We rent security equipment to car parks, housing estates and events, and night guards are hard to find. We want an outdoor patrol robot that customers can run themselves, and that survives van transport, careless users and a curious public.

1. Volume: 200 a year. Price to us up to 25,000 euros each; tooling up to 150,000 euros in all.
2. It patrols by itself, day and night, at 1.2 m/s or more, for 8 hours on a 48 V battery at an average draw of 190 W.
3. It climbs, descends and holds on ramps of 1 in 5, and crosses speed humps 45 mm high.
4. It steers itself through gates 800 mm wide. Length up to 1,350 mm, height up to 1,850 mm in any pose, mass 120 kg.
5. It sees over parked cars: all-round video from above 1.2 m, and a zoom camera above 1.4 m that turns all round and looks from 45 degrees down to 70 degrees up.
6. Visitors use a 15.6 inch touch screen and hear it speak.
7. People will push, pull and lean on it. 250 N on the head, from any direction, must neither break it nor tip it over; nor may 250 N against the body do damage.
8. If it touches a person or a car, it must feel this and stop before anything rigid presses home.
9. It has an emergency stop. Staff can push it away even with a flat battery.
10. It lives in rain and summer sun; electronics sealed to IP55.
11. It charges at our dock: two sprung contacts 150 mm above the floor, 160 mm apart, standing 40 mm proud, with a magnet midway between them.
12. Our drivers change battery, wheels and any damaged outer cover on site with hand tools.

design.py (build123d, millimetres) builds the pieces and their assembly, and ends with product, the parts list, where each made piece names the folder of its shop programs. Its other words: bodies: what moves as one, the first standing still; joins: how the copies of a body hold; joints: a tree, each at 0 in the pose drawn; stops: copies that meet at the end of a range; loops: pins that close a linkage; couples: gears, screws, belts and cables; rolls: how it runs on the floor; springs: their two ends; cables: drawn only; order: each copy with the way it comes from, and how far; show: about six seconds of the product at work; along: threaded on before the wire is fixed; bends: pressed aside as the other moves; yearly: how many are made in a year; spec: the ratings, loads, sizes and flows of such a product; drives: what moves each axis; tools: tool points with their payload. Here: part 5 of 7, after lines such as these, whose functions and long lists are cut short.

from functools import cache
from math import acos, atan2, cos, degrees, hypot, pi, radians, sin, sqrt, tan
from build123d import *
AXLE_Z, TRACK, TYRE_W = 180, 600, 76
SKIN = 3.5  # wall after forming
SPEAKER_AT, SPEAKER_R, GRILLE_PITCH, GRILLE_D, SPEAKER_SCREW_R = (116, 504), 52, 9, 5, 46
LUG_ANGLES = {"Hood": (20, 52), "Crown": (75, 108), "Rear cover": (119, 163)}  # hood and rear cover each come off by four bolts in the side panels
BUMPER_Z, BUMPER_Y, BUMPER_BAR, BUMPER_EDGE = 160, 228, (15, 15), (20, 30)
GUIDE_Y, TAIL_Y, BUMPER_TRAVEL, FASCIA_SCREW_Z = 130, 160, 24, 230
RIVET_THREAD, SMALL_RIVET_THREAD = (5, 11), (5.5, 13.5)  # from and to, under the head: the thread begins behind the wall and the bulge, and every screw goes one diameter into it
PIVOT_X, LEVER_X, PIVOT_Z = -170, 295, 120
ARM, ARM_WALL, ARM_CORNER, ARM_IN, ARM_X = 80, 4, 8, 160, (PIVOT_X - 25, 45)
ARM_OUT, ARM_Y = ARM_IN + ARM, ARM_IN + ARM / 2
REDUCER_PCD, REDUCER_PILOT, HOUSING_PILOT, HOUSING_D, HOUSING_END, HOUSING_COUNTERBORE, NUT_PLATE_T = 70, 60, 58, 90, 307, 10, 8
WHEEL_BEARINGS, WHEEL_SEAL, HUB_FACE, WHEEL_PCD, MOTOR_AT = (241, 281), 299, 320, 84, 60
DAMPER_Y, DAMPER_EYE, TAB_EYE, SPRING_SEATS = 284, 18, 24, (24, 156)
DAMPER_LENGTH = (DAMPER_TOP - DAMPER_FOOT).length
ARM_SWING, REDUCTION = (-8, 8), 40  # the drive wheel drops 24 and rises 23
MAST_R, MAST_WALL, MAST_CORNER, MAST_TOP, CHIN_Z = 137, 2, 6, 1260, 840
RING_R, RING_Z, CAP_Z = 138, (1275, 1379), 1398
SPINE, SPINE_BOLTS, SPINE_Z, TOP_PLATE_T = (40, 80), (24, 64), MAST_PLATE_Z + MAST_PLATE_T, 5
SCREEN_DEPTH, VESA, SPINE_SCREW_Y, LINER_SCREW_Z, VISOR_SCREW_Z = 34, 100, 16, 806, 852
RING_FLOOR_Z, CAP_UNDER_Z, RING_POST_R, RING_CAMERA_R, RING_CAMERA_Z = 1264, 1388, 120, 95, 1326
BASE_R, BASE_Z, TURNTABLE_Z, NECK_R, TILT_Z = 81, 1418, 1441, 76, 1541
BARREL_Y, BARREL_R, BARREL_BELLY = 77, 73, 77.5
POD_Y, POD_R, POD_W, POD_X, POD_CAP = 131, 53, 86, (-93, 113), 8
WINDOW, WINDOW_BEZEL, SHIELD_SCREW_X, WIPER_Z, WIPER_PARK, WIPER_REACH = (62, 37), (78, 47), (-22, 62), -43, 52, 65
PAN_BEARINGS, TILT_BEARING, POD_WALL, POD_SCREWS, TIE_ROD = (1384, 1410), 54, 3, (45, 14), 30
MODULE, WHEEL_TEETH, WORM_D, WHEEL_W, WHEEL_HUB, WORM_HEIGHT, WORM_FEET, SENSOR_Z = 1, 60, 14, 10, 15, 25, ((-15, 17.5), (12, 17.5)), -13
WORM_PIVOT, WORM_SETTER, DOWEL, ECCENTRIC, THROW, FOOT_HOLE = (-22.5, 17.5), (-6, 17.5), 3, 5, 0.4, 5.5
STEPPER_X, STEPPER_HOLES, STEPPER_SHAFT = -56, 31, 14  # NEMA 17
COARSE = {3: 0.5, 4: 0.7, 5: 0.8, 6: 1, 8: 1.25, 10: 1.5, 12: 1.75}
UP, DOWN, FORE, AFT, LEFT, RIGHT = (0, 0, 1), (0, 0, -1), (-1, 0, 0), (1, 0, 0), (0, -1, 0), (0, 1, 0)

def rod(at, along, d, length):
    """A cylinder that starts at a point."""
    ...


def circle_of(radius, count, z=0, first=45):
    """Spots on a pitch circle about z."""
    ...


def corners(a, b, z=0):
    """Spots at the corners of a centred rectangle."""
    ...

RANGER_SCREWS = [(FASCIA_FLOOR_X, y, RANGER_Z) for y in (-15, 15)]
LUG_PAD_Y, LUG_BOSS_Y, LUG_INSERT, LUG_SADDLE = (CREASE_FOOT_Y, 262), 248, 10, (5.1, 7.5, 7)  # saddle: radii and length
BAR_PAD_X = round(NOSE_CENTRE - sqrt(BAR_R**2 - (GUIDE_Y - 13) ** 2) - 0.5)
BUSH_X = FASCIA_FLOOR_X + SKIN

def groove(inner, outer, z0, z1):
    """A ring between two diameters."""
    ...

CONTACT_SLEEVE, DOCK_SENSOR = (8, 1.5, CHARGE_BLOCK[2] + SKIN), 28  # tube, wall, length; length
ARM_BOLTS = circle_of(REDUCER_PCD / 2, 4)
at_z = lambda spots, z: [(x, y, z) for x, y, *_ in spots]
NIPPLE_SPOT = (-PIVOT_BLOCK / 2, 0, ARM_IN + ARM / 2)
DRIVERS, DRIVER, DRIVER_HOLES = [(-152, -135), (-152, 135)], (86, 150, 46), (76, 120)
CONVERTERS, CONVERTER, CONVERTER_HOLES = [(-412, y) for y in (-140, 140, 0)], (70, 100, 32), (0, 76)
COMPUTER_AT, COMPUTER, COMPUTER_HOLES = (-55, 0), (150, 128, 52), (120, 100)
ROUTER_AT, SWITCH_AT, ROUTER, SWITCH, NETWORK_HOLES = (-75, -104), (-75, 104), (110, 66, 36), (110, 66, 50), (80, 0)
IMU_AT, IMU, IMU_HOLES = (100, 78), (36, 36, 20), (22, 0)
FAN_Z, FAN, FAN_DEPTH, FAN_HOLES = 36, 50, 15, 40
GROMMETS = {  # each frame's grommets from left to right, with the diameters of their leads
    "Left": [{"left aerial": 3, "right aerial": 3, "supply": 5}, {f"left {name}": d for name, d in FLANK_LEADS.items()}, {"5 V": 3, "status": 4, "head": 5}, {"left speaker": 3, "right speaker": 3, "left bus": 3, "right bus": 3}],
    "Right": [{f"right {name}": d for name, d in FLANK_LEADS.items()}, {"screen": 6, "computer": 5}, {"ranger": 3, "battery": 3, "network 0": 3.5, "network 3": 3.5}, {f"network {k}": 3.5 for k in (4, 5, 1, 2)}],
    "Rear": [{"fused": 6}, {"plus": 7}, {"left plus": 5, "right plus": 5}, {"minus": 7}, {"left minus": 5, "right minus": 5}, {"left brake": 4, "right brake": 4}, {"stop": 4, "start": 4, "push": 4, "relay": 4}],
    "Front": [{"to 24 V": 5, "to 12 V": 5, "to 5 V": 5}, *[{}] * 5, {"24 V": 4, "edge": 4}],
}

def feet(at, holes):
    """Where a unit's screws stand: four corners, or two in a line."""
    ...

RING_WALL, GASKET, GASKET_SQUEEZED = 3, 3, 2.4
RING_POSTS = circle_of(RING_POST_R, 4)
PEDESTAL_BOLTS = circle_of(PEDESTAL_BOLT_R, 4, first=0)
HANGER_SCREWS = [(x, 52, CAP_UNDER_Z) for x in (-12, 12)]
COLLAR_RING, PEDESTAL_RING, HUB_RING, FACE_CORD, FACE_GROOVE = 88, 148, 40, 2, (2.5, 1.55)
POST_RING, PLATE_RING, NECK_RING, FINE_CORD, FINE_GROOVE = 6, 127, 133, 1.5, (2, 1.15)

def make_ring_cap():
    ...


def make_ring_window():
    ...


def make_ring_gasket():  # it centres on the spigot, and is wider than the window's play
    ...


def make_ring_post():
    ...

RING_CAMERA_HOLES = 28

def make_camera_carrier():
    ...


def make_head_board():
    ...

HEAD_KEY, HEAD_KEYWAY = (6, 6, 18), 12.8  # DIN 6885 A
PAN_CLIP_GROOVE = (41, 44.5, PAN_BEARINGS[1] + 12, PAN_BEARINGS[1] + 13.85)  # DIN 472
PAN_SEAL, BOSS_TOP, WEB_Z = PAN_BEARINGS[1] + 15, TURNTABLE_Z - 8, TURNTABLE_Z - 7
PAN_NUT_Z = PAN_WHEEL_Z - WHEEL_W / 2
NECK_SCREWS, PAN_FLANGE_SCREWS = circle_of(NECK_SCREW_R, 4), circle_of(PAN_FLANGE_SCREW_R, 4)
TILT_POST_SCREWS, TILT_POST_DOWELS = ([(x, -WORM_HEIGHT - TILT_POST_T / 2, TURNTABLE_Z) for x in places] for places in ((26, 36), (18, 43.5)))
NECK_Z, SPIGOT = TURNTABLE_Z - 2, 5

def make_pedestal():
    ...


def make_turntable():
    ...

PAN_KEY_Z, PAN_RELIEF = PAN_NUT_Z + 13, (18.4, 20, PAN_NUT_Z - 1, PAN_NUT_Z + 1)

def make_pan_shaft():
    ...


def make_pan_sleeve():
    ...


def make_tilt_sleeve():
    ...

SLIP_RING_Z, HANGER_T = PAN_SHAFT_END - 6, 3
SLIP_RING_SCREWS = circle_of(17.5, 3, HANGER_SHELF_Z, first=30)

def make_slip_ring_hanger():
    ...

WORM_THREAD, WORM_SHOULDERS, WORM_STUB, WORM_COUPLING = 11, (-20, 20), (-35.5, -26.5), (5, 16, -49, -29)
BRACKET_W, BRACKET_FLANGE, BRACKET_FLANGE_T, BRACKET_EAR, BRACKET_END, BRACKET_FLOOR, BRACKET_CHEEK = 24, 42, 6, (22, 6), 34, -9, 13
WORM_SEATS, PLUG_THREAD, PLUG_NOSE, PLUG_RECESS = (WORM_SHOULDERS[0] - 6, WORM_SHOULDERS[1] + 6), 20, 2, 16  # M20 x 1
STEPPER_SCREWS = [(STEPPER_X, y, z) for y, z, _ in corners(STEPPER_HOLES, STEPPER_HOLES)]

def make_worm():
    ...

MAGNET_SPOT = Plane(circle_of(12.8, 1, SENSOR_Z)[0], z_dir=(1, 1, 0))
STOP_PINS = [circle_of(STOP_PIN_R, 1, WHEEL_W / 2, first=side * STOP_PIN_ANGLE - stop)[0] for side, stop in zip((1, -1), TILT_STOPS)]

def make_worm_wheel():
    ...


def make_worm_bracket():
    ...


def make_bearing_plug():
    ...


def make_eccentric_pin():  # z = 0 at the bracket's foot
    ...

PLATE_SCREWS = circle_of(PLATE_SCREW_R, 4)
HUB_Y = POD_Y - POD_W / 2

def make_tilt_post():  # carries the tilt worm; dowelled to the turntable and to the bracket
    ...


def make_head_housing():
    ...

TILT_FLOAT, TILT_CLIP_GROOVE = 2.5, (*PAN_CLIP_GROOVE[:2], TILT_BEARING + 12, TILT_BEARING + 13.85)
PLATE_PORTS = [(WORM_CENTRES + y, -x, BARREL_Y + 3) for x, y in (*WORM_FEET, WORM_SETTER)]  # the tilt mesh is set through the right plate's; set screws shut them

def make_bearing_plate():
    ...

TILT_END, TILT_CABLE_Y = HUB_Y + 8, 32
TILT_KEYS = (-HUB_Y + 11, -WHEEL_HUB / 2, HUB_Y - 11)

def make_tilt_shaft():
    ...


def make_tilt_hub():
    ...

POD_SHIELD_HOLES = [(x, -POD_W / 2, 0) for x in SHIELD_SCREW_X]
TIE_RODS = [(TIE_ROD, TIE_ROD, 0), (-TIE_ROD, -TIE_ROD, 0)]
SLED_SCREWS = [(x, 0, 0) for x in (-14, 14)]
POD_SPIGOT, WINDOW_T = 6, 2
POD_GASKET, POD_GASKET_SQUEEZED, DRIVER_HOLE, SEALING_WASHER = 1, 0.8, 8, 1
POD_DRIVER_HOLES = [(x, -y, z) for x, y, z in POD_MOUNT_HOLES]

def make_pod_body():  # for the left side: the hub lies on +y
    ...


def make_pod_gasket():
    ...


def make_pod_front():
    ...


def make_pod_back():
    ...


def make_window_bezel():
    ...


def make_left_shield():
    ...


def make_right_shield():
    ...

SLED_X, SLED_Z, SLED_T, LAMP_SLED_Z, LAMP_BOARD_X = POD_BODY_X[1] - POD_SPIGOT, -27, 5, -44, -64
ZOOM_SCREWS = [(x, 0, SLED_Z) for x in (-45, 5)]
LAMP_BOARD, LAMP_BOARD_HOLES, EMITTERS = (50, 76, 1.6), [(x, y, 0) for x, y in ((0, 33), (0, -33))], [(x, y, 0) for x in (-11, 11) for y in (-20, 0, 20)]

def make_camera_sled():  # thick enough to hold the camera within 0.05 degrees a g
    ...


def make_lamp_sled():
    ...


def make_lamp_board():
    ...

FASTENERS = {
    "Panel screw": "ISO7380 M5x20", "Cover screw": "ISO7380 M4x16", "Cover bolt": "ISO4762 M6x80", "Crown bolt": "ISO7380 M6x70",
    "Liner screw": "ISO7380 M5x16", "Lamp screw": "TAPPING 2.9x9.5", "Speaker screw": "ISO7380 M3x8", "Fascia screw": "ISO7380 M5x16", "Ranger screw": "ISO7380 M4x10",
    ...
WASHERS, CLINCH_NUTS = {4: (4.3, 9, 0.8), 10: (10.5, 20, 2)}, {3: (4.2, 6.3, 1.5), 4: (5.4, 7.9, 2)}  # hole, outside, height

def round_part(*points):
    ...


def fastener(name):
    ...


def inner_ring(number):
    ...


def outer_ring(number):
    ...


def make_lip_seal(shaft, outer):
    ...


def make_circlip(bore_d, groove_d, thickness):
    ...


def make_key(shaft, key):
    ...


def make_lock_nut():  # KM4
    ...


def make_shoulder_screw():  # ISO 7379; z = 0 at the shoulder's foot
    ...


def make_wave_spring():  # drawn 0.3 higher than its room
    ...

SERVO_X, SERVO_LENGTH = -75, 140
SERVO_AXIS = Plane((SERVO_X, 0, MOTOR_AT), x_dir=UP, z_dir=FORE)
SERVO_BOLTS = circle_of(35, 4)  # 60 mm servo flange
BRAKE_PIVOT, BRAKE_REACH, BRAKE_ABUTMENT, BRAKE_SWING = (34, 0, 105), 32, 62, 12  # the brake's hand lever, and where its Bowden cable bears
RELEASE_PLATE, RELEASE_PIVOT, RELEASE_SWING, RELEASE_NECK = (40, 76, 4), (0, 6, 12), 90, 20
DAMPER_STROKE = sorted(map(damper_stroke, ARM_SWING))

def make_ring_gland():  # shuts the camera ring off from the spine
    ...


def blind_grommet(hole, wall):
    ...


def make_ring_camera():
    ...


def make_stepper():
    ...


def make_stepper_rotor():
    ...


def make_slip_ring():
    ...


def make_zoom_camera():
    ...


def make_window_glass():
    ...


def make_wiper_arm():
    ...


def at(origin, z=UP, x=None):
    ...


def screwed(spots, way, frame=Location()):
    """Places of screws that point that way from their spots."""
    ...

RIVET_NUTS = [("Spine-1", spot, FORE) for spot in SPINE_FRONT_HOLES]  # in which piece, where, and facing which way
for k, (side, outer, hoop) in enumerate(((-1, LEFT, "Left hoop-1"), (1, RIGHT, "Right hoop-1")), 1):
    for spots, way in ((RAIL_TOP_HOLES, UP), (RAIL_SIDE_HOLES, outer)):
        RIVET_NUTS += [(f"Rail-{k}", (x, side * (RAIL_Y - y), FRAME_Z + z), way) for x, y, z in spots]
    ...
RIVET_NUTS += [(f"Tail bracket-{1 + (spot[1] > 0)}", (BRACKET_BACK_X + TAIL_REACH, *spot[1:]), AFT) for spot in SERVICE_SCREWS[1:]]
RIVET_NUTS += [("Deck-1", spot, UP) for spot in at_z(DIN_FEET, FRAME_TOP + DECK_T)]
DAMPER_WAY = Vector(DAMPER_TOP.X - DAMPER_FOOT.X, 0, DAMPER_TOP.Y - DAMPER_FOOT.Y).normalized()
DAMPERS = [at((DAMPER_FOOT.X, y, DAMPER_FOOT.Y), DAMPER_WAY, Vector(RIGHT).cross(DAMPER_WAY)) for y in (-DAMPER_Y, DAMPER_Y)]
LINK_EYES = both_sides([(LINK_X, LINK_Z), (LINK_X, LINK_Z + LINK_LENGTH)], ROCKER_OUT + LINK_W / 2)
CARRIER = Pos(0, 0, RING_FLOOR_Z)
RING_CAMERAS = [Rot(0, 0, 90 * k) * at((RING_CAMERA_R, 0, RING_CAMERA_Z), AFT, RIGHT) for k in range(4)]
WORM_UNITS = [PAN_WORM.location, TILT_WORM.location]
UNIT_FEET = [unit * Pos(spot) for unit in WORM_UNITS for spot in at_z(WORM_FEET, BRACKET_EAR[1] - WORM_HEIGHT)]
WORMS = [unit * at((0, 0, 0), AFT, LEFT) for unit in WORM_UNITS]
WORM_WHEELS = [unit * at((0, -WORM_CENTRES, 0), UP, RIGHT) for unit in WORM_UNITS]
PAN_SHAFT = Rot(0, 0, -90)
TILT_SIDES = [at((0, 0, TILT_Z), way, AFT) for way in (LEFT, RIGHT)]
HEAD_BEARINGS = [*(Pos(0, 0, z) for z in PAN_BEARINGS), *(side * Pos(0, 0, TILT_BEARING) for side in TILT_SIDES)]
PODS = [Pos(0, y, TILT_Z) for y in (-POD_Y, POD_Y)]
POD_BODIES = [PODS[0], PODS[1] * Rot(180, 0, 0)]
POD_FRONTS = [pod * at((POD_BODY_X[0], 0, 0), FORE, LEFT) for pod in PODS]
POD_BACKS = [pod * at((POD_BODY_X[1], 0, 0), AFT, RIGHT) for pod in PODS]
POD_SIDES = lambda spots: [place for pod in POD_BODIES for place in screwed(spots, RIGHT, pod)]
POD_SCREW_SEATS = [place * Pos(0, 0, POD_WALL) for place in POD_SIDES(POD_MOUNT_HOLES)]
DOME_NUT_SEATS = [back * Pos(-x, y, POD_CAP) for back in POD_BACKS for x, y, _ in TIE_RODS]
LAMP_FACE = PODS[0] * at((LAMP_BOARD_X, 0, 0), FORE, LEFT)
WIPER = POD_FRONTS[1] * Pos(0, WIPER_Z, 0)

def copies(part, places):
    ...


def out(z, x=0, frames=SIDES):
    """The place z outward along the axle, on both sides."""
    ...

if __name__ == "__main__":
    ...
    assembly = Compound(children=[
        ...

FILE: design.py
        Pos(0, 0, MAST_TOP + FACE_GROOVE[1] / 2) * fastener("Collar O-ring"),  # Collar O-ring-1
        CARRIER * make_camera_carrier(),  # Camera carrier-1
        Location() * make_ring_gland(),  # Ring gland-1
        *copies(fastener("Collar bolt"), [CARRIER * Pos(spot) for spot in corners(*SPINE_BOLTS, 2)]),  # Collar bolt
        *copies(make_ring_camera(), RING_CAMERAS),  # Ring camera
        *copies(fastener("Camera screw"), [p for camera in RING_CAMERAS for p in screwed([(x, 0, -2) for x in (-RING_CAMERA_HOLES / 2, RING_CAMERA_HOLES / 2)], UP, camera)]),  # Camera screw
        CARRIER * Pos(0, 0, 16) * make_head_board(),  # Head board-1
        *copies(make_ring_post(), [CARRIER * Pos(spot) for spot in RING_POSTS]),  # Ring post
        *copies(fastener("Post O-ring"), [Pos(spot) for z in (RING_FLOOR_Z + FINE_GROOVE[1] / 2, CAP_UNDER_Z - FINE_GROOVE[1] / 2) for spot in at_z(RING_POSTS, z)]),  # Post O-ring
        *copies(fastener("Post screw"), screwed(at_z(RING_POSTS, MAST_TOP), UP)),  # Post screw
        *copies(make_ring_gasket(), [Pos(0, 0, RING_Z[0]), Pos(0, 0, RING_Z[1] - GASKET)]),  # Ring gasket
        Pos(0, 0, RING_Z[0] + GASKET_SQUEEZED) * make_ring_window(),  # Ring window-1
        Location() * make_ring_cap(),  # Ring cap-1
        *copies(fastener("Cap screw"), screwed(at_z(RING_POSTS, CAP_Z), DOWN)),  # Cap screw

        Location() * make_pedestal(),  # Pedestal-1
        Pos(0, 0, CAP_Z + FACE_GROOVE[1] / 2) * fastener("Pedestal O-ring"),  # Pedestal O-ring-1
        *copies(fastener("Pedestal bolt"), screwed(at_z(PEDESTAL_BOLTS, CAP_UNDER_Z), UP)),  # Pedestal bolt
        *copies(inner_ring("6004"), HEAD_BEARINGS),  # Head bearing inner
        *copies(outer_ring("6004"), HEAD_BEARINGS),  # Head bearing outer
        Pos(0, 0, PAN_BEARINGS[0] + 12) * make_pan_sleeve(),  # Pan sleeve-1
        *copies(make_circlip(*PAN_CLIP_GROOVE[:2], 1.75), [Pos(0, 0, PAN_CLIP_GROOVE[2]), TILT_SIDES[1] * Pos(0, 0, TILT_CLIP_GROOVE[2])]),  # Head circlip
        TILT_SIDES[0] * Pos(0, 0, TILT_BEARING - TILT_FLOAT) * make_wave_spring(),  # Wave spring-1
        TILT_SIDES[1] * groove(30, 41.9, TILT_BEARING - TILT_FLOAT, TILT_BEARING),  # Support ring-1
        *copies(make_lip_seal(30, 42), [Pos(0, 0, PAN_SEAL), *out(BARREL_Y - 5, frames=TILT_SIDES)]),  # Head seal
        *copies(groove(20.1, 26, 0, 1), [Pos(0, 0, PAN_BEARINGS[0] - 1), *out(TILT_BEARING + 12, frames=TILT_SIDES)]),  # Head shim
        *copies(make_lock_nut(), [at((0, 0, PAN_NUT_Z), DOWN), *out(HUB_Y, frames=TILT_SIDES)]),  # Lock nut
        *copies(make_key(20, HEAD_KEY), [PAN_SHAFT * Pos(0, 0, PAN_KEY_Z), *(TILT_SIDES[1] * Pos(0, 0, z) for z in TILT_KEYS)]),  # Head key
        PAN_SHAFT * make_pan_shaft(),  # Pan shaft-1
        Location() * make_turntable(),  # Turntable-1
        Pos(0, 0, NECK_Z + SPIGOT / 2) * fastener("Neck O-ring"),  # Neck O-ring-1
        *copies(fastener("Pan flange screw"), screwed(at_z(PAN_FLANGE_SCREWS, TURNTABLE_Z + 5), DOWN)),  # Pan flange screw
        Location() * make_slip_ring_hanger(),  # Slip ring hanger-1
        *copies(fastener("Hanger screw"), screwed(at_z(HANGER_SCREWS, CAP_UNDER_Z - HANGER_T), UP)),  # Hanger screw
        Pos(0, 0, SLIP_RING_Z) * make_slip_ring(),  # Slip ring-1
        Pos(0, 0, SLIP_RING_Z) * round_part((0, -28), (14, -28), (14, -8), (10.09, -8), (10.09, 14, -0.5), (0, 14)),  # Slip ring rotor-1
        *copies(make_shoulder_screw(), screwed(SLIP_RING_SCREWS, UP)),  # Slip ring screw
        *copies(make_worm_bracket(), WORM_UNITS),  # Worm bracket
        *copies(make_worm(), WORMS),  # Worm
        *copies(make_worm_wheel(), WORM_WHEELS),  # Worm wheel
        *copies(fastener("Home magnet"), [wheel * MAGNET_SPOT.location for wheel in WORM_WHEELS]),  # Home magnet
        *copies(fastener("Tilt stop pin"), [WORM_WHEELS[1] * at(spot, DOWN) for spot in STOP_PINS]),  # Tilt stop pin
        *copies(rod((0, 0, 0), DOWN, 4, 38), [unit * at((0, 17.5, SENSOR_Z), RIGHT) for unit in WORM_UNITS]),  # Home sensor
        *copies(inner_ring("698"), [worm * Pos(0, 0, z) for worm in WORMS for z in (WORM_SHOULDERS[0] - 6, WORM_SHOULDERS[1])]),  # Worm bearing inner
        *copies(outer_ring("698"), [worm * Pos(0, 0, z) for worm in WORMS for z in (WORM_SHOULDERS[0] - 6, WORM_SHOULDERS[1])]),  # Worm bearing outer
        *copies(make_stepper(), out(STEPPER_X, frames=WORMS)),  # Stepper
        *copies(make_stepper_rotor(), out(STEPPER_X, frames=WORMS)),  # Stepper rotor
        *copies(fastener("Stepper screw"), [p for unit in WORM_UNITS for p in screwed(STEPPER_SCREWS, FORE, unit * Pos(BRACKET_FLANGE_T, 0, 0))]),  # Stepper screw
        *copies(groove(*WORM_COUPLING), WORMS),  # Beam coupling
        *copies(make_bearing_plug(), WORMS),  # Bearing plug
        *copies(make_eccentric_pin(), [unit * Pos(*WORM_SETTER, -WORM_HEIGHT) for unit in WORM_UNITS]),  # Eccentric pin
        *copies(fastener("Unit washer"), UNIT_FEET),  # Unit washer
        *copies(fastener("Pan unit screw"), out(WASHERS[4][2], frames=UNIT_FEET[:2])),  # Pan unit screw
        *copies(fastener("Tilt unit screw"), out(WASHERS[4][2], frames=UNIT_FEET[2:])),  # Tilt unit screw
        Location() * make_tilt_post(),  # Tilt post-1
        *copies(fastener("Head dowel"), [*(unit * Pos(*WORM_PIVOT, -WORM_HEIGHT - 4) for unit in WORM_UNITS), *(Pos(spot) for spot in at_z(TILT_POST_DOWELS, TURNTABLE_Z - 6))]),  # Head dowel
        *copies(fastener("Tilt post screw"), screwed(at_z(TILT_POST_SCREWS, WEB_Z), UP)),  # Tilt post screw
        Pos(0, 0, TILT_Z) * make_head_housing(),  # Head housing-1
        *copies(fastener("Neck screw"), screwed(at_z(NECK_SCREWS, WEB_Z), UP)),  # Neck screw
        *copies(make_bearing_plate(), TILT_SIDES),  # Bearing plate
        *copies(fastener("Plate O-ring"), out(BARREL_Y - SPIGOT / 2, frames=TILT_SIDES)),  # Plate O-ring
        *copies(fastener("Plate screw"), [p for side in TILT_SIDES for p in screwed(at_z(PLATE_SCREWS, BARREL_Y + 3), DOWN, side)]),  # Plate screw
        *copies(fastener("Port screw"), out(-1.5, frames=[side * Pos(spot) for side in TILT_SIDES for spot in PLATE_PORTS])),  # Port screw
        TILT_SIDES[1] * make_tilt_shaft(),  # Tilt shaft-1
        at((0, TILT_CABLE_Y, TILT_Z), DOWN) * round_part((7.5, 5), (9.95, 5), (9.95, 13), (13, 13), (13, 14.5, 0.6), (7.5, 14.5, 0.6)),  # Cable bush-1
        TILT_SIDES[1] * Pos(0, 0, -TILT_BEARING) * make_tilt_sleeve(),  # Tilt sleeve-1
        *copies(make_tilt_hub(), TILT_SIDES),  # Tilt hub
        *copies(fastener("Hub O-ring"), out(HUB_Y - FACE_GROOVE[1] / 2, frames=TILT_SIDES)),  # Hub O-ring
        *copies(make_pod_body(), POD_BODIES),  # Pod body
        *copies(groove(4.1, 7.2, 0, SEALING_WASHER), POD_SCREW_SEATS + DOME_NUT_SEATS + POD_SIDES(POD_SHIELD_HOLES)),  # Sealing washer
        *copies(fastener("Pod screw"), out(SEALING_WASHER, frames=POD_SCREW_SEATS)),  # Pod screw
        *copies(blind_grommet(DRIVER_HOLE, POD_WALL), POD_SIDES(POD_DRIVER_HOLES)),  # Pod plug
        *copies(make_pod_gasket(), out(-POD_GASKET, frames=POD_FRONTS + POD_BACKS)),  # Pod gasket
        *copies(make_pod_front(), POD_FRONTS),  # Pod front
        *copies(make_pod_back(), POD_BACKS),  # Pod back
        *copies(make_window_bezel(), out(POD_CAP - WINDOW_T, frames=POD_FRONTS)),  # Window bezel
        *copies(make_window_glass(), out(POD_CAP - WINDOW_T, frames=POD_FRONTS)),  # Window glass
        *copies(fastener("Tie rod"), [front * Pos(spot) for front in POD_FRONTS for spot in TIE_RODS]),  # Tie rod
        *copies(fastener("Dome nut"), out(SEALING_WASHER, frames=DOME_NUT_SEATS)),  # Dome nut
        PODS[0] * make_left_shield(),  # Left shield-1
        PODS[1] * make_right_shield(),  # Right shield-1
        *copies(fastener("Shield screw"), out(SEALING_WASHER + 1, frames=POD_SIDES(POD_SHIELD_HOLES))),  # Shield screw
        PODS[0] * make_lamp_sled(),  # Lamp sled-1
        *copies(fastener("Sled nut"), screwed(at_z(LAMP_BOARD_HOLES, -2), UP, LAMP_FACE)),  # Sled nut
        PODS[1] * make_camera_sled(),  # Camera sled-1
        *copies(fastener("Sled screw"), screwed(at_z(SLED_SCREWS, -POD_SPIGOT - 2), UP, POD_BACKS[0])),  # Sled screw
        *copies(fastener("Camera sled screw"), screwed(at_z(SLED_SCREWS, -POD_SPIGOT - SLED_T), UP, POD_BACKS[1])),  # Camera sled screw
        LAMP_FACE * make_lamp_board(),  # Lamp board-1
        *copies(fastener("Lamp board screw"), [LAMP_FACE * Pos(spot) for spot in at_z(LAMP_BOARD_HOLES, LAMP_BOARD[2])]),  # Lamp board screw
        *copies(round_part((9, 0), (12, 0), (18, 17), (18, 20), (0, 20), (0, 5), (9, 5)), [LAMP_FACE * Pos(spot) for spot in at_z(EMITTERS, LAMP_BOARD[2])]),  # Lamp optic
        POD_FRONTS[0] * Pos(0, WIPER_Z, -POD_SPIGOT) * round_part((0, -6), (9, -6), (9, 0), (6, 0), (6, 5), (3, 5), (3, 14, 1), (0, 14)),  # Light sensor-1
        PODS[1] * make_zoom_camera(),  # Zoom camera-1
        *copies(fastener("Zoom screw"), screwed(ZOOM_SCREWS, UP, PODS[1] * Pos(0, 0, -SLED_T))),  # Zoom screw
        WIPER * Pos(0, 0, -POD_SPIGOT) * round_part((0, -30), (12, -30), (12, 0), (6, 0), (6, 5), (3.1, 5), (3.1, -3.9), (8.2, -3.9), (8.2, -10.1), (0, -10.1)),  # Wiper motor-1
        WIPER * Pos(0, 0, -POD_SPIGOT) * round_part((0, -10), (8, -10), (8, -4), (3, -4), (3, 20), (0, 20)),  # Wiper shaft-1
        WIPER * Pos(0, 0, POD_CAP) * Rot(0, 0, WIPER_PARK) * make_wiper_arm(),  # Wiper arm-1
    ])


def n(name, *numbers):
    """Copies by number."""
    return [f"{name}-{k}" for k in numbers]


def every(name, last, first=1):
    return n(name, *range(first, last + 1))


def one(*names):
    return [f"{name}-1" for name in names]


def of(side, *entries):
    """The copies of one side (0 or 1): a name, or (name, copies a side)."""
    counted = [(entry, 1) if isinstance(entry, str) else entry for entry in entries]
    return [copy for name, count in counted for copy in every(name, (side + 1) * count, side * count + 1)]


def made(material, finish, *names, **more):
    return {name: {"folder": name.lower().replace(" ", "_"), "material": material, "finish": finish, **more} for name in names}


def bought(what, finish, grams, *threads, **more):
    return {"bought": what, "finish": finish, "grams": grams, **({"threads": [t for group in threads for t in group]} if threads else {}), **more}


def thread(spots, along, d, length, male=False, pitch=None):
    return [{"male": male, "d": d, "pitch": pitch or COARSE[d], "from": list(spot), "to": list(Vector(spot) + Vector(along) * length)} for spot in spots]


def rivet_thread(m, start, end):
    return thread([(0, 0, -start)], DOWN, m, end - start)


def unit_threads(holes):
    return thread(feet((0, 0), holes), UP, 4, 9)


ORIGIN = [(0, 0, 0)]
WHITE, BLACK, FRAME_PAINT = "white paint", "#1c1c1e plastic", "dark grey paint"
REDUCER_NAME = "right-angle planetary reducer, size 80, 40:1, 110 N m"
SERVO_NAME = "brushless servo motor 48 V 400 W 3000 rpm, 60 flange, with encoder and a 24 V spring-applied brake with hand release"
RELEASE_NAME = "over-centre hand lever for two Bowden cables, with key lock and a break contact 24 V 1 A"
FLAP_NAME = "enclosure cover for 3 modules with a sealed, lockable flap, IP65"
STEPPER_NAME = "stepper motor NEMA 17, 1.3 A, 2.4 ohm, 0.28 N m, for a 12 V chopper"
DAMPER_NAME, WHEEL_NAME = "damper 220 x 55 with bushed eyes, threaded body, rebound cushion and a bump stop of cellular polyurethane", "wheel 3.00-8, foam-filled tyre on steel rim"
SUPPORT_NAME, LINK_NAME = "double omni wheel 152 x 52, polyurethane rollers, all bearings sealed, 100 kg", "pair of sealed stainless rod ends ISO 12240-4 K M8, male and female, with lock nut"
LIDAR_NAME, SLIP_RING_NAME, WIPER_NAME = "16-channel lidar 12 V 8 W", "capsule slip ring 22 mm, 24 ways, 2 A, with Ethernet, a ribbed rotor spigot, a 12-way JST XH and an RJ45 plug on the stator leads, and JST PH plugs (2 A) on the rotor leads", "oscillating wiper gear motor 12 mm, 12 V 1 W, with a park contact and a sealed, knurled shaft"
WEATHERED = {  # screws in the rain are of stainless steel, black or bright
    "blackened steel": ("Panel screw", "Cover screw", "Cover bolt", "Speaker screw", "Fascia screw", "Block screw", "Notch screw", "Pan screw", "Liner screw", "Shield screw", "Release screw"),
    "stainless steel": ("Cap screw", "Strip screw", "Strip nut", "Tie rod", "Dome nut", "Neck screw", "Tilt post screw", "Plate screw", "Wheel bolt", "Hub screw", "Pivot screw", "Pivot nut", "Link bolt", "Guide pin", "Isolator cover screw", "Tow nut", "Port screw"),
}

PIECES = {
    **made("mild steel S235", FRAME_PAINT, "Rail", "End tube", "Cross tube", "Post", "Tower beam", "Outrigger", "Left hoop", "Right hoop", "Hoop sleeve", "Mast plate", "Outer lug", "Inner lug", "Damper tab", "Nose bracket", "Tail bracket", "Swing arm", "Pivot block", "Arm cap", "Rocker nose", "Rocker tail", "Rear lever", "Isolator strap", "Battery bar"),
    **made("mild steel S235", "zinc steel", "End washer", "Nut plate", "Slip ring hanger"),
    **made("steel C45", "zinc steel", "Wheel hub"),
    **made("steel C45", "blackened steel", "Wheel shaft", "Bearing spacer", "Worm"),
    **made("stainless steel 303", "stainless steel", "Guide rod", "Pivot sleeve", "Damper sleeve", "Eccentric pin", "Bearing plug", "Pan shaft", "Tilt shaft", "Pan sleeve", "Tilt sleeve"),
    **made("phosphor bronze", "bronze", "Pivot bush", "Worm wheel"),
    **made("spring steel", "blue paint", "Wheel spring"),
    **made("stainless steel 304", "stainless steel", "Bumper spring"),
    **made("aluminium 6061-T6", "aluminium", "Bearing housing", "Worm bracket", "Tilt post", "Ring post", "Notch spacer"),
    **made("aluminium 6061-T6", "black paint", "Bumper bar", "Panel bush"),
    **made("aluminium 6061-T6", WHITE, "Ring collar", "Ring cap", "Pedestal", "Turntable", "Bearing plate", "Tilt hub", "Pod front", "Pod back"),
    **made("aluminium 6063-T6", "aluminium", "Spine"),
    **made("aluminium 6063-T6", WHITE, "Pod body"),
    **made("aluminium A356", WHITE, "Head housing"),
    **made("aluminium 5052-H32", "aluminium", "Belly pan", "Battery tray", "Deck", "Computer box", "Computer lid", "Switch box", "Switch lid", "Lidar bracket", "Screen bracket", "Camera carrier", "Camera sled", "Lamp sled"),
    **made("aluminium 5052-H32", WHITE, "Left mast half", "Right mast half", "Mast top", "Left shield", "Right shield", "Visor plate"),

    **made("aluminium 5052-H32", "black paint", "Screen bezel", "Window bezel", "Notch liner"),
    **made("copper", "nickel", "Charge strip", "Contact sleeve"),
    **made("acetal (POM)", "black plastic", "Guide bush", "Charge block"),
    **made("ASA", "white plastic", "Hood", "Crown", "Rear cover", "Left shoulder", "Right shoulder", "Visor"),
    **made("ASA", BLACK, "Left panel", "Right panel", "Front fascia", "Rear fascia", "Wheel liner", "Cover lug"),
    **made("ASA", "#55565a plastic", "Left wheel cover", "Right wheel cover"),
    **made("PA12", BLACK, "Left lamp housing", "Right lamp housing"),
    **made("PC", "#cfc9a6 plastic", "Left lamp lens", "Right lamp lens"),
    "Blue lens": {"folder": "beacon_lens", "material": "PC", "finish": "#12608c plastic"},
    "Red lens": {"folder": "beacon_lens", "material": "PC", "finish": "#c0201a plastic"},
    **made("acrylic", "#0c0c0e plastic", "Ring window"),
    **made("rubber EPDM", "black rubber", "Ring gasket", "Pod gasket"),
    **made("foam", "black rubber", "Lid gasket", "Switch gasket", "Battery pad"),
    **made("FR4", "green plastic", "Controller board", "Head board", "Lamp board"),
    **{name: {"bought": size} for name, size in FASTENERS.items()},
    **{name: {"bought": FASTENERS[name], "material": "stainless steel", "finish": finish} for finish, names in WEATHERED.items() for name in names},
    **{f"{name} bearing {ring}": {"bought": f"BEARING {number}"} for name, number in (("Wheel", "6205"), ("Head", "6004"), ("Worm", "698")) for ring in ("inner", "outer")},
    "Grease nipple": bought("grease nipple DIN 71412 A M6", "stainless steel", 3, thread(ORIGIN, DOWN, 6, 5.5, True), material="stainless steel"),
    "Arm plug": bought("ribbed end plug for square tube 80 x 4", "black plastic", 18, material="HDPE"),
    "Lug insert": bought("heat-set insert M6, 8.7 x 10, for an 8 mm hole", "brass", 2.2, thread(ORIGIN, DOWN, 6, LUG_INSERT), material="brass"),  # its knurl is drawn at the size of the hole
    "Ring lug": bought("ring cable lug M4, 6 mm2, tinned", "tin", 2, material="copper"),
    "Contact washer": bought("washer 4.3 x 12 x 1, brass", "brass", 0.8, material="brass"),
    "Spring washer": bought("conical spring washer DIN 6796 M4, pressed flat", "stainless steel", 0.4, material="stainless steel"),
    "Dock sensor": bought("reed switch M12, IP67, 60 V 0.5 A", "black plastic", 12, thread(ORIGIN, DOWN, 12, DOCK_SENSOR, True), material="PA6"),
    "Reducer": bought(REDUCER_NAME, "aluminium", 3700, thread(at_z(ARM_BOLTS, ARM_IN), DOWN, 6, 14), thread([tuple(SERVO_AXIS.from_local_coords(spot)) for spot in SERVO_BOLTS], AFT, 5, 11), material="aluminium"),
    "Reducer output": bought(REDUCER_NAME, "steel", 550, material="steel"),
    "Reducer input": bought(REDUCER_NAME, "steel", 200, material="steel"),
    "Servo": bought(SERVO_NAME, "black paint", 1450, material="aluminium"),
    "Servo rotor": bought(SERVO_NAME, "steel", 400, material="steel"),
    "Brake lever": bought(SERVO_NAME, "zinc steel", 12, material="steel"),
    "Release base": bought(RELEASE_NAME, "black paint", 70, material="aluminium"),
    "Release lever": bought(RELEASE_NAME, "yellow paint", 20, material="aluminium"),
    "Tow eye": bought("eye bolt DIN 580 M6", "stainless steel", 30, thread(ORIGIN, DOWN, 6, 16, True), material="stainless steel"),
    "Coupling": bought("jaw coupling 55 x 65 with clamp hubs, bores 20 and 25, keyed, 60 N m, 120 N m peak", "aluminium", 340, material="aluminium"),
    "Wheel key": bought("parallel key DIN 6885 A 8 x 7 x 22", "steel", 9, material="steel"),
    "Head key": bought("parallel key DIN 6885 A 6 x 6 x 18", "steel", 5, material="steel"),
    "Wheel circlip": bought("circlip DIN 472 52 x 2", "blackened steel", 8, material="spring steel", flexible=True),
    "Head circlip": bought("circlip DIN 472 42 x 1.75", "blackened steel", 5, material="spring steel", flexible=True),
    "Wheel seal": bought("shaft seal DIN 3760 40 x 52 x 7", "black rubber", 12, material="rubber NBR"),
    "Head seal": bought("shaft seal DIN 3760 30 x 42 x 7", "black rubber", 9, material="rubber NBR"),
    "Wheel shim": bought("shim ring 25 x 33 x 1", "steel", 3, material="steel"),
    "Head shim": bought("shim ring 20 x 26 x 1", "steel", 2, material="steel"),
    "Support ring": bought("support ring DIN 988 30 x 42 x 2.5", "steel", 13, material="steel"),
    "Wave spring": bought("wave spring washer for a 42 mm bearing, 35 x 41.5 x 0.5, 4 high, 90 N at 2.5", "steel", 2, material="spring steel", flexible=True),
    "Beam coupling": bought("flexible beam coupling 16 x 20 with clamp hubs, bores 5 and 5, 0.5 N m", "aluminium", 9, material="aluminium"),
    "Slip ring screw": bought("shoulder screw ISO 7379 4 x 5, M3", "blackened steel", 1.6, thread(ORIGIN, DOWN, 3, 6, True), material="steel"),
    "Lock nut": bought("lock nut KM4, M20 x 1, self-locking", "steel", 20, thread(ORIGIN, UP, 20, 6, pitch=1), material="steel"),
    "Rim": bought(WHEEL_NAME, "grey paint", 1600, material="steel"),
    "Tyre": bought(WHEEL_NAME, "black rubber", 2700, material="rubber"),
    "Damper body": bought(DAMPER_NAME, "black paint", 230, thread([(0, 0, SPRING_SEATS[1] - 18)], UP, 28, 40, True, 1.5), material="steel"),
    "Damper rod": bought(DAMPER_NAME, "chrome", 170, material="steel"),
    "Preload ring": bought("damper preload ring M28 x 1.5", "aluminium", 22, thread(ORIGIN, UP, 28, 8, pitch=1.5), material="aluminium"),
    "Bump stop": bought(DAMPER_NAME, "#d8c27a rubber", 14, material="foam"),
    "Support hub": bought(SUPPORT_NAME, "steel", 190, material="steel"),
    "Support wheel": bought(SUPPORT_NAME, "#2c2d30 plastic", 820, material="polyurethane"),
    "Link": bought(LINK_NAME, "stainless steel", 66, material="stainless steel"),
    "Link ball": bought(LINK_NAME, "chrome", 11, material="stainless steel"),
    "Battery": bought("lithium iron phosphate battery 48 V 40 Ah, IP67, with protection board, thermistor, 60 A fuse, remote switch input, CAN, and a charge port with an enable input", "#23406e plastic", 22000, material="ABS"),
    "Servo driver": bought("servo driver 48 V 15 A, 35 A peak, IP65, CAN, with brake output, braking resistor, and a release input that feeds the brake while the driver is off", "black paint", 620, unit_threads(DRIVER_HOLES), material="aluminium"),
    **{f"Converter {volts} V": bought(f"DC-DC converter 48 V to {volts} V {amps} A, potted, fused", "aluminium", 300, unit_threads(CONVERTER_HOLES), material="aluminium") for volts, amps in ((24, 4), (12, 15), (5, 5))},
    "DIN rail": bought("DIN rail EN 60715 35 x 7.5, 220 long", "zinc steel", 72, material="steel"),
    "Main breaker": bought("two-pole DC circuit breaker and isolator 60 V 32 A, clips on DIN rail", "light grey plastic", 240, material="PA6"),
    "Fuse holder": bought("fuse holder 1+N with a 10 x 38 fuse, 60 V 10 A, clips on DIN rail", "light grey plastic", 80, material="PA6"),
    "Terminal block": bought("two-pole distribution terminal block 60 V 32 A, clips on DIN rail", "grey plastic", 60, material="PA6"),
    "Isolator box": bought("enclosure base for 3 modules with DIN rail and five cable glands, IP65", BLACK, 150, material="PC"),
    "Isolator cover": bought(FLAP_NAME, BLACK, 45, material="PC"),
    "Isolator flap": bought(FLAP_NAME, "clear", 20, material="PC"),
    "End clamp": bought("screwed end clamp, clips on DIN rail", "grey plastic", 15, material="PA6"),
    "Contactor": bought("DC contactor 60 V 50 A, coil 24 V 5 W, clips on DIN rail", "dark grey plastic", 480, material="PA6"),
    "Safety relay": bought("two-channel safety relay 24 V 3 W with edge input, three safety contacts and manual reset, clips on DIN rail", "yellow plastic", 200, material="PA6"),
    "Computer": bought("fanless industrial computer 12 V 45 W with audio amplifier and three CAN ports", "dark grey paint", 1400, unit_threads(COMPUTER_HOLES), material="aluminium"),
    "Router": bought("4G and Wi-Fi router 12 V 6 W with satellite receiver", "blue paint", 260, unit_threads(NETWORK_HOLES), material="aluminium"),
    "Ethernet switch": bought("Ethernet switch 8 ports 12 V 4 W, six with passive PoE: they pass its supply on over the spare pairs", "grey paint", 240, unit_threads(NETWORK_HOLES), material="aluminium"),
    "Inertial unit": bought("inertial unit with compass 5 V 0.5 W", "orange paint", 50, unit_threads(IMU_HOLES), material="aluminium"),
    "Fan": bought("fan 50 x 15, 12 V 1.5 W, with filter guard", "black plastic", 28, thread(corners(FAN_HOLES, FAN_HOLES), UP, 3, 15), material="PBT"),
    **{f"{name} entry frame": bought(f"split cable entry frame for leads with plugs, IP65, with {len(grommets)} slit grommets ({name.lower()} set)", "black plastic", 20 + 12 * len(grommets), material="PA6") for name, grommets in GROMMETS.items()},
    "Lid pin": bought("self-clinching pin 3 x 6.5", "stainless steel", 0.4, material="stainless steel"),
    "Fan hood": bought("rain hood with filter mat for a 50 mm fan, IP55", "light grey plastic", 18, material="ASA"),
    "Ring gland": bought("multi-hole sealing insert for a 30 mm bore, slit, with a membrane vent", "black rubber", 7, material="rubber EPDM"),
    "Shoulder seal": bought("self-adhesive closed-cell foam tape 3 x 2, grey", "light grey rubber", 2, material="foam"),
    "Hood trim": bought("self-adhesive edge strip 6 x 2", "black rubber", 6, material="rubber EPDM"),
    "Corner buffer": bought("self-adhesive buffer dome 16 x 6", "white rubber", 1.2, material="rubber EPDM"),
    "Mast plug": bought("blind grommet for a 16 mm hole", "white rubber", 1, material="rubber EPDM"),
    "Pod plug": bought("blind grommet for an 8 mm hole", "black rubber", 0.4, material="rubber EPDM"),
    "Cable bush": bought("cable bush for a 10 mm hole", "black rubber", 0.4, material="rubber"),
    "Grommet": bought("cable grommet for a 16 mm hole in 3 mm sheet", "black rubber", 1, material="rubber EPDM"),
    **{f"{end} seam strip": bought("self-adhesive sealing strip 28 x 2", "black rubber", 35, material="rubber EPDM") for end in ("Front", "Rear")},
    "Lidar seal": bought("self-adhesive closed-cell foam tape 10 x 6, grey", "light grey rubber", 3, material="foam"),
    "Bezel seal": bought("self-adhesive closed-cell foam tape 3 x 3", "black rubber", 2, material="foam"),
    "Sealing washer": bought("bonded sealing washer M4", "stainless steel", 0.2, material="stainless steel"),
    "Small rivet nut": bought("blind rivet nut M4, thin head, knurled, closed end", "stainless steel", 1.3, rivet_thread(4, *SMALL_RIVET_THREAD), material="stainless steel"),
    "Ranger": bought("short-range laser scanner 5 V 2 W, with brass inserts", "#101012 plastic", 90, thread([(y, 0, 0) for _, y, _ in RANGER_SCREWS], UP, 4, 8), material="PC"),
    "Safety edge": bought("safety edge switch 24 V, EPDM profile 20 x 30", "#2c2d30 rubber", 240, material="rubber EPDM"),
    "Guide washer": bought("washer ISO 7093 M6", "stainless steel", 3, material="stainless steel"),
    "Lamp washer": bought("washer 3.2 x 12 x 1", "stainless steel", 1, material="stainless steel"),
    "Speaker": bought("waterproof loudspeaker 100 mm, 8 ohm 10 W, with brass inserts", "black plastic", 280, thread(circle_of(SPEAKER_SCREW_R, 4), UP, 3, 6), material="ABS"),
    "Sonar": bought("twin ultrasonic sensor 5 V 0.1 W in a rubber sleeve", "white plastic", 25, material="TPE"),
    "Side sonar": bought("twin ultrasonic sensor 5 V 0.1 W in a rubber sleeve, black", BLACK, 25, material="TPE"),
    "Rivet nut": bought("blind rivet nut M5, thin head, knurled", "zinc steel", 1.3, rivet_thread(5, *RIVET_THREAD), material="steel"),
    "Corner lamp": bought("LED module 16 mm, 12 V 1 W, white", "white plastic", 10, material="aluminium"),
    "Beacon strip": bought("LED arc 12 V 2 W, self-adhesive", "white plastic", 8, material="FR4"),
    "Antenna": bought("puck antenna with M12 stud", "black plastic", 45, thread(ORIGIN, DOWN, 12, 14, True), material="ABS"),
    "Start button": bought("push button switch 16 mm, 24 V 2 A", "green plastic", 14, thread(ORIGIN, DOWN, 16, 14, True, 1), material="PA6"),
    "Key switch": bought("key switch 16 mm, off - run - push, 60 V 1 A, with a weather flap", "stainless steel", 25, thread(ORIGIN, DOWN, 16, 14, True, 1), material="brass"),
    "Switch ring": bought("ring nut M16 x 1", "black plastic", 2, thread([(0, 0, -SKIN)], DOWN, 16, 4, pitch=1), material="PA6"),
    "Stop button": bought("emergency stop switch 22 mm, two break contacts, 24 V 3 A", "red plastic", 55, thread(ORIGIN, DOWN, 22, 16, True, 1), material="PA6"),
    "Stop ring": bought("ring nut M22 x 1", "black plastic", 3, thread([(0, 0, -SKIN)], DOWN, 22, 6, pitch=1), material="PA6"),
    "Lidar": bought(LIDAR_NAME, "aluminium", 780, thread(ORIGIN, UP, 6, 9), material="aluminium"),
    "Lidar window": bought(LIDAR_NAME, "#0f3350 plastic", 50, material="PC"),
    "Screen": bought("open-frame touch screen 15.6 inch, 12 V 18 W, with microphone", "#a3a583 plastic", 2100, thread(corners(VESA, VESA, -SCREEN_DEPTH), UP, 4, 8), material="steel"),
    "Ring camera": bought("wide-angle network camera module 12 V 2 W", "black plastic", 55, thread([(x, 0, 0) for x in (-RING_CAMERA_HOLES / 2, RING_CAMERA_HOLES / 2)], UP, 3, 6), material="aluminium"),
    "Slip ring": bought(SLIP_RING_NAME, "black plastic", 30, material="PA6"),
    "Slip ring rotor": bought(SLIP_RING_NAME, "brass", 10, material="PA6"),
    "Home sensor": bought("Hall sensor 4 mm, 5 V", "stainless steel", 4, material="stainless steel"),
    "Stepper": bought(STEPPER_NAME, "black paint", 170, thread(corners(STEPPER_HOLES, STEPPER_HOLES), DOWN, 3, 5), material="aluminium"),
    "Stepper rotor": bought(STEPPER_NAME, "steel", 55, material="steel"),
    "Window glass": bought("toughened window glass 62 x 74 x 2", "clear", 19, material="glass"),
    "Lamp optic": bought("LED collimator lens 18 mm", "chrome", 3, material="acrylic"),
    "Light sensor": bought("daylight switch M6, 12 V 0.5 A", "black plastic", 3, thread(ORIGIN, UP, 6, 5, True), material="brass"),
    "Zoom camera": bought("network zoom camera block 30x, 12 V 5 W", "black plastic", 300, thread(ZOOM_SCREWS, UP, 3, 6), material="aluminium"),
    "Wiper motor": bought(WIPER_NAME, "steel", 16, thread(ORIGIN, UP, 6, 5, True), material="steel"),
    "Wiper shaft": bought(WIPER_NAME, "steel", 3, material="steel"),
    "Wiper arm": bought("camera wiper arm 65 mm with blade", "light grey plastic", 4, material="PA6"),
}
PIECES["Pod front"]["threads"] = thread(at_z(TIE_RODS, -POD_SPIGOT), UP, 4, 7)
PIECES["Nut plate"]["threads"] = thread(ARM_BOLTS, UP, 8, NUT_PLATE_T)
PIECES["Pivot block"]["threads"] = thread([NIPPLE_SPOT], AFT, 6, 8)
PIECES["Worm bracket"]["threads"] = thread([(BRACKET_END, 0, 0)], FORE, PLUG_THREAD, BRACKET_END - WORM_SEATS[1] - 0.5, pitch=1)
PIECES["Bearing plug"]["threads"] = thread([(0, 0, BRACKET_END)], DOWN, PLUG_THREAD, BRACKET_END - WORM_SEATS[1] - PLUG_NOSE, True, 1)

HANDS = ("left", "right")
BODIES = {"frame": []}
for k, hand in enumerate(HANDS):
    BODIES[f"{hand} arm"] = of(k, "Swing arm", "Arm cap", "Rocker nose", "Rocker tail", "Arm plug", "Front axle bolt", "Reducer", "Servo", ("Servo screw", 4), ("Reducer screw", 4), "Nut plate", "Bearing housing", ("Housing screw", 4), ("Wheel bearing outer", 2), "Wheel circlip", "Wheel seal")
    BODIES[f"{hand} lever"] = of(k, "Rear lever", "Rear axle bolt", "Damper sleeve", "Damper washer")
    for i, body in enumerate(("arm", "lever")):
        BODIES[f"{hand} {body}"] += of(k + 2 * i, "Pivot block", "Grease nipple", ("Pivot bush", 2), ("Pivot O-ring", 2), "Support hub", "Axle nut") + of(2 * k + i, "Link ball", "Link bolt")
    BODIES[f"{hand} link"], BODIES[f"{hand} brake lever"] = of(k, "Link"), of(k, "Brake lever")
    BODIES[f"{hand} guide"] = of(k, "Guide rod", "Guide pin", "Guide washer", "Guide screw")
    BODIES[f"{hand} wheel"] = of(k, "Reducer output", "Coupling", "Wheel shaft", ("Wheel key", 2), ("Wheel bearing inner", 2), "Bearing spacer", "Wheel shim", "Wheel hub", "End washer", "Hub screw", "Rim", "Tyre", ("Wheel bolt", 4))
    BODIES[f"{hand} rotor"] = of(k, "Servo rotor", "Reducer input")
    BODIES[f"{hand} damper"] = of(k, "Damper body", "Preload ring")
    BODIES[f"{hand} damper rod"] = of(k, "Damper rod", "Bump stop")
SUPPORT_NAMES = [f"{end} {hand} wheel" for end in ("front", "rear") for hand in HANDS]
for k, name in enumerate(SUPPORT_NAMES):
    BODIES[name] = of(k, "Support wheel")
for k, axis in enumerate(("pan", "tilt")):
    BODIES[f"{axis} worm"] = of(k, "Worm", "Stepper rotor", "Beam coupling", ("Worm bearing inner", 2))
BODIES["bumper"], BODIES["release lever"], BODIES["isolator flap"] = one("Bumper bar", "Safety edge"), one("Release lever"), one("Isolator flap")
BODIES["head"] = (
    one("Pan shaft", "Turntable", "Pan sleeve", "Head shim", "Lock nut", "Head key", "Worm wheel", "Home magnet", "Slip ring rotor", "Tilt post", "Neck O-ring", "Head housing", "Wave spring", "Support ring")
    + of(0, ("Head bearing inner", 2), ("Pan flange screw", 4), ("Tilt post screw", 2), ("Neck screw", 4), ("Bearing plate", 2), ("Plate O-ring", 2), ("Plate screw", 8), ("Port screw", 6), ("Tilt unit screw", 2))
    + of(1, "Worm bracket", "Bearing plug", "Eccentric pin", ("Unit washer", 2), "Head circlip", "Home sensor", "Stepper", ("Stepper screw", 4), ("Worm bearing outer", 2), ("Head bearing outer", 2)) + n("Head seal", 2, 3) + every("Head dowel", 4, 2)
)
BODIES["pods"] = (
    one("Tilt shaft", "Cable bush", "Tilt sleeve", "Left shield", "Right shield", "Lamp sled", "Camera sled", "Lamp board", "Light sensor", "Zoom camera", "Wiper motor")
    + of(1, "Worm wheel", "Home magnet", ("Head bearing inner", 2)) + n("Head shim", 2, 3) + n("Lock nut", 2, 3) + n("Head key", 2, 3, 4) + every("Tilt stop pin", 2) + every("Lamp optic", 6)
    + every("Hub O-ring", 2) + every("Pod gasket", 4) + every("Pod plug", 8) + every("Sealing washer", 16) + every("Small rivet nut", 14, 11) + every("Sled nut", 2)
    + [copy for k in (0, 1) for copy in of(k, "Tilt hub", "Pod body", ("Pod screw", 4), "Pod front", "Pod back", "Window bezel", "Window glass", ("Tie rod", 2), ("Dome nut", 2), ("Shield screw", 2), "Sled screw", "Camera sled screw", "Lamp board screw", "Zoom screw")]
)
BODIES["wiper"] = one("Wiper shaft", "Wiper arm")


def joined(how, firsts, seconds):
    """Each of the firsts to the second at its place in the list; each entry of a short list takes an equal run of the firsts."""
    return [[a, seconds[k * len(seconds) // len(firsts)], how] for k, a in enumerate(firsts)]


RAILS, HOOPS, PANELS = every("Rail", 2), one("Left hoop", "Right hoop"), one("Left panel", "Right panel")
RAIL_DEVICES, ISOLATOR_DEVICES = [*one("End clamp", "Terminal block"), *every("Contactor", 2), "Safety relay-1", "End clamp-2"], one("Main breaker", "Fuse holder")
# Every screw and plug without a self-locking nut is set with medium threadlocker, which also seals the bearing plates' ports and the threads of the wiper motor and the daylight switch.
JOINS = [
    # MIG welds of the frame, swing arms and levers; the mast housing is TIG welded
    *[[rail, tube, "weld"] for rail in RAILS for tube in every("End tube", 2) + every("Cross tube", 3)],
    *[[hoop, tube, "weld"] for hoop in HOOPS for tube in every("End tube", 2)], *joined("weld", every("Hoop sleeve", 12), HOOPS),
    *joined("weld", n("Post", 1, 3, 2, 4), RAILS), *joined("weld", every("Post", 4), every("Tower beam", 2)),
    *joined("weld", every("Post", 2) + every("Outrigger", 2), n("Cross tube", 4)), *joined("weld", every("Tower beam", 2), one("Mast plate")),
    *joined("weld", every("Damper tab", 4) + every("Isolator strap", 2), n("End tube", 2)),
    *joined("weld", every("Pivot block", 2), every("Swing arm", 2)), *joined("weld", every("Arm cap", 2), every("Swing arm", 2)), *joined("weld", every("Rocker nose", 2), every("Arm cap", 2)),
    *joined("weld", every("Rocker nose", 2) + every("Rear lever", 2), every("Pivot block", 4)), *joined("weld", every("Rocker tail", 2), every("Swing arm", 2)),
    *joined("weld", n("Outer lug", 1, 3, 2, 4), RAILS), *joined("weld", every("Inner lug", 4), n("Cross tube", 2, 3)),
    *joined("weld", every("Nose bracket", 2) + every("Tail bracket", 2), every("End tube", 2)),
    ["Left mast half-1", "Right mast half-1", "weld"], *joined("weld", one("Left mast half", "Right mast half"), one("Mast top")),
    *[[f"Rivet nut-{k}", host, "crimp"] for k, (host, _, _) in enumerate(RIVET_NUTS, 1)], *joined("crimp", every("Small rivet nut", 10), PANELS), *joined("crimp", every("Small rivet nut", 14, 11), every("Pod body", 2)),
    *joined("press", every("Pivot bush", 8), every("Pivot block", 4)), *joined("press", every("Arm plug", 2), every("Swing arm", 2)), *joined("press", every("Guide pin", 2), every("Guide rod", 2)), *joined("snap", n("Guide bush", 1, 3, 2, 4), every("Nose bracket", 2)),
    *joined("press", every("Wheel bearing inner", 4), every("Wheel shaft", 2)), *joined("press", every("Wheel seal", 2), every("Bearing housing", 2)),
    *joined("clamp", every("Coupling", 2), every("Wheel shaft", 2)), *joined("clamp", every("Coupling", 2), every("Reducer output", 2)),
    *joined("press", every("Head bearing inner", 4), one("Pan shaft", "Tilt shaft")),
    *joined("press", n("Head bearing outer", 1, 2) + one("Head seal"), one("Pedestal")), *joined("press", n("Head seal", 2, 3), every("Bearing plate", 2)),
    *joined("press", every("Worm bearing inner", 4), every("Worm", 2)), *joined("clamp", every("Beam coupling", 2), every("Worm", 2)), *joined("clamp", every("Beam coupling", 2), every("Stepper rotor", 2)),
    ["Slip ring rotor-1", "Pan shaft-1", "press"], ["Wiper arm-1", "Wiper shaft-1", "press"], *joined("press", every("Tilt stop pin", 2), n("Worm wheel", 2)),
    *joined("press", every("Lid nut", 4) + every("Entry nut", 4) + every("Standoff", 4), one("Computer box")), *joined("press", every("Standoff", 8, 5), one("Camera carrier")), *joined("press", every("Lidar dowel", 2), one("Lidar bracket")),
    *joined("press", every("Sled nut", 2), one("Lamp sled")), *joined("press", every("Lid nut", 6, 5) + every("Lid pin", 2) + every("Entry nut", 8, 5), one("Switch box")), ["Ring gland-1", "Ring collar-1", "press"], ["Grommet-1", "Tail bracket-2", "snap"],
    *joined("press", every("Head dowel", 4), every("Worm bracket", 2) + 2 * one("Turntable")), *joined("glue", every("Eccentric pin", 2), one("Ring cap", "Tilt post")), *joined("glue", every("Bearing plug", 2), every("Worm bracket", 2)),  # with weak threadlocker
    *joined("glue", every("Port screw", 6), every("Bearing plate", 2)),  # with weak threadlocker
    *joined("press", every("Lug insert", 12), every("Cover lug", 12)),  # melted in with a hot tip
    *joined("snap", every("Sonar", 4), one("Hood", "Rear cover")), *joined("snap", n("Sonar", 5, 6), one("Left shoulder", "Right shoulder")), *joined("snap", every("Side sonar", 4), PANELS),
    *joined("snap", RAIL_DEVICES, one("DIN rail")), *joined("snap", ISOLATOR_DEVICES, one("Isolator box")),  # the end clamps are also screwed tight on the rail
    # Polyurethane adhesive on lugs, lenses and windows; epoxy on magnets, sensors and optics; strips, tapes and foam are self-adhesive
    *joined("glue", one("Front seam strip", "Rear seam strip", "Lidar seal"), one("Crown")), ["Bezel seal-1", "Screen bezel-1", "glue"], ["Lid gasket-1", "Computer lid-1", "glue"], ["Battery pad-1", "Battery bar-1", "glue"], ["Cable bush-1", "Tilt shaft-1", "glue"],
    ["Switch gasket-1", "Switch lid-1", "glue"], *joined("glue", every("Fan hood", 2), one("Computer box")), ["Hood trim-1", "Hood-1", "glue"],
    *(join for name in ("Shoulder seal", "Corner buffer") for join in joined("glue", every(name, 2), one("Left shoulder", "Right shoulder"))),
    *joined("glue", every("Cover lug", 6), one(*LUG_ANGLES)), *joined("glue", every("Cover lug", 12, 7), one(*LUG_ANGLES)),
    *joined("glue", every("Blue lens", 2), PANELS), *joined("glue", every("Red lens", 2), PANELS), *joined("glue", every("Beacon strip", 4), PANELS),
    *joined("glue", one("Left lamp lens", "Right lamp lens"), one("Left lamp housing", "Right lamp housing")), ["Safety edge-1", "Bumper bar-1", "glue"], ["Screen bezel-1", "Screen-1", "glue"],
    *joined("glue", every("Window bezel", 2), every("Pod front", 2)), *joined("glue", every("Window glass", 2), every("Pod front", 2)), *joined("glue", every("Lamp optic", 6), one("Lamp board")),
    *joined("glue", every("Corner lamp", 2), one("Left lamp housing", "Right lamp housing")), *joined("glue", every("Home magnet", 2), every("Worm wheel", 2)), *joined("glue", every("Home sensor", 2), every("Worm bracket", 2)),
]


def hinge(name, on, moves, spot, axis, travel=None, **more):
    return {"name": name, "type": "hinge", "on": on, "moves": moves, "at": list(spot), "axis": list(axis), **({"range": list(travel)} if travel else {}), **more}


def slide(*words):
    return {**hinge(*words), "type": "slide"}


JOINTS, LOOPS, COUPLES, SPRINGS, STOPS = [], [], [], [], []
for k, (hand, side) in enumerate(zip(HANDS, (-1, 1))):
    on_damper = lambda z: list((DAMPERS[k] * Pos(0, 0, z)).position)
    JOINTS += [
        hinge(f"{hand} suspension", "frame", f"{hand} arm", (PIVOT_X, side * ARM_Y, PIVOT_Z), LEFT, ARM_SWING),
        hinge(f"{hand} lever", "frame", f"{hand} lever", (LEVER_X, side * ARM_Y, PIVOT_Z), LEFT),
        hinge(f"{hand} link", f"{hand} arm", f"{hand} link", LINK_EYES[2 * k].position, LEFT),
        hinge(f"{hand} wheel", f"{hand} arm", f"{hand} wheel", (0, side * TRACK / 2, AXLE_Z), LEFT),
        hinge(f"{hand} rotor", f"{hand} arm", f"{hand} rotor", (SERVO_X, side * MOTOR_AT, AXLE_Z), AFT),
        hinge(f"{hand} brake lever", f"{hand} arm", f"{hand} brake lever", (SERVO_X - BRAKE_PIVOT[2], side * (MOTOR_AT + BRAKE_PIVOT[0]), AXLE_Z), (0, 0, -side)),
        hinge(f"{hand} damper eye", "frame", f"{hand} damper", on_damper(DAMPER_LENGTH), LEFT),
        slide(f"{hand} damper stroke", f"{hand} damper", f"{hand} damper rod", on_damper(0), DAMPER_WAY, DAMPER_STROKE),
        slide(f"{hand} bumper", "frame", f"{hand} guide", (BUSH_X, side * GUIDE_Y, BUMPER_Z), AFT, (0, BUMPER_TRAVEL)),
    ]
    LOOPS.append({"between": [f"{hand} link", f"{hand} lever"], "at": list(LINK_EYES[2 * k + 1].position), "axis": list(LEFT)})
    LOOPS.append({"between": [f"{hand} damper rod", f"{hand} lever"], "at": on_damper(0), "axis": list(LEFT)})
    COUPLES.append({"follows": f"{hand} rotor", "drive": f"{hand} wheel", "ratio": side * REDUCTION, "between": of(k, "Reducer input", "Reducer output"), "unit": True})
    COUPLES.append({"follows": f"{hand} brake lever", "drive": "brake release", "ratio": BRAKE_SWING / RELEASE_SWING, "cable": True})
    SPRINGS.append({"copy": f"Wheel spring-{k + 1}", "from": [f"{hand} damper rod", on_damper(SPRING_SEATS[0])], "to": [f"{hand} damper", on_damper(SPRING_SEATS[1])]})
    SPRINGS.append({"copy": f"Bumper spring-{k + 1}", "from": ["bumper", [BAR_PAD_X, side * GUIDE_Y, BUMPER_Z]], "to": ["frame", [BUSH_X - 2, side * GUIDE_Y, BUMPER_Z]]})
    STOPS += [{"joint": f"{hand} suspension", "at": angle, "between": of(k, "Damper rod", "Damper body")} for angle in ARM_SWING]
    STOPS += [{"joint": f"{hand} bumper", "at": 0, "between": of(k, "Guide washer") + of(k + 2, "Guide bush")}, {"joint": f"{hand} bumper", "at": BUMPER_TRAVEL, "between": of(k, "Guide rod", "Guide bush")}]
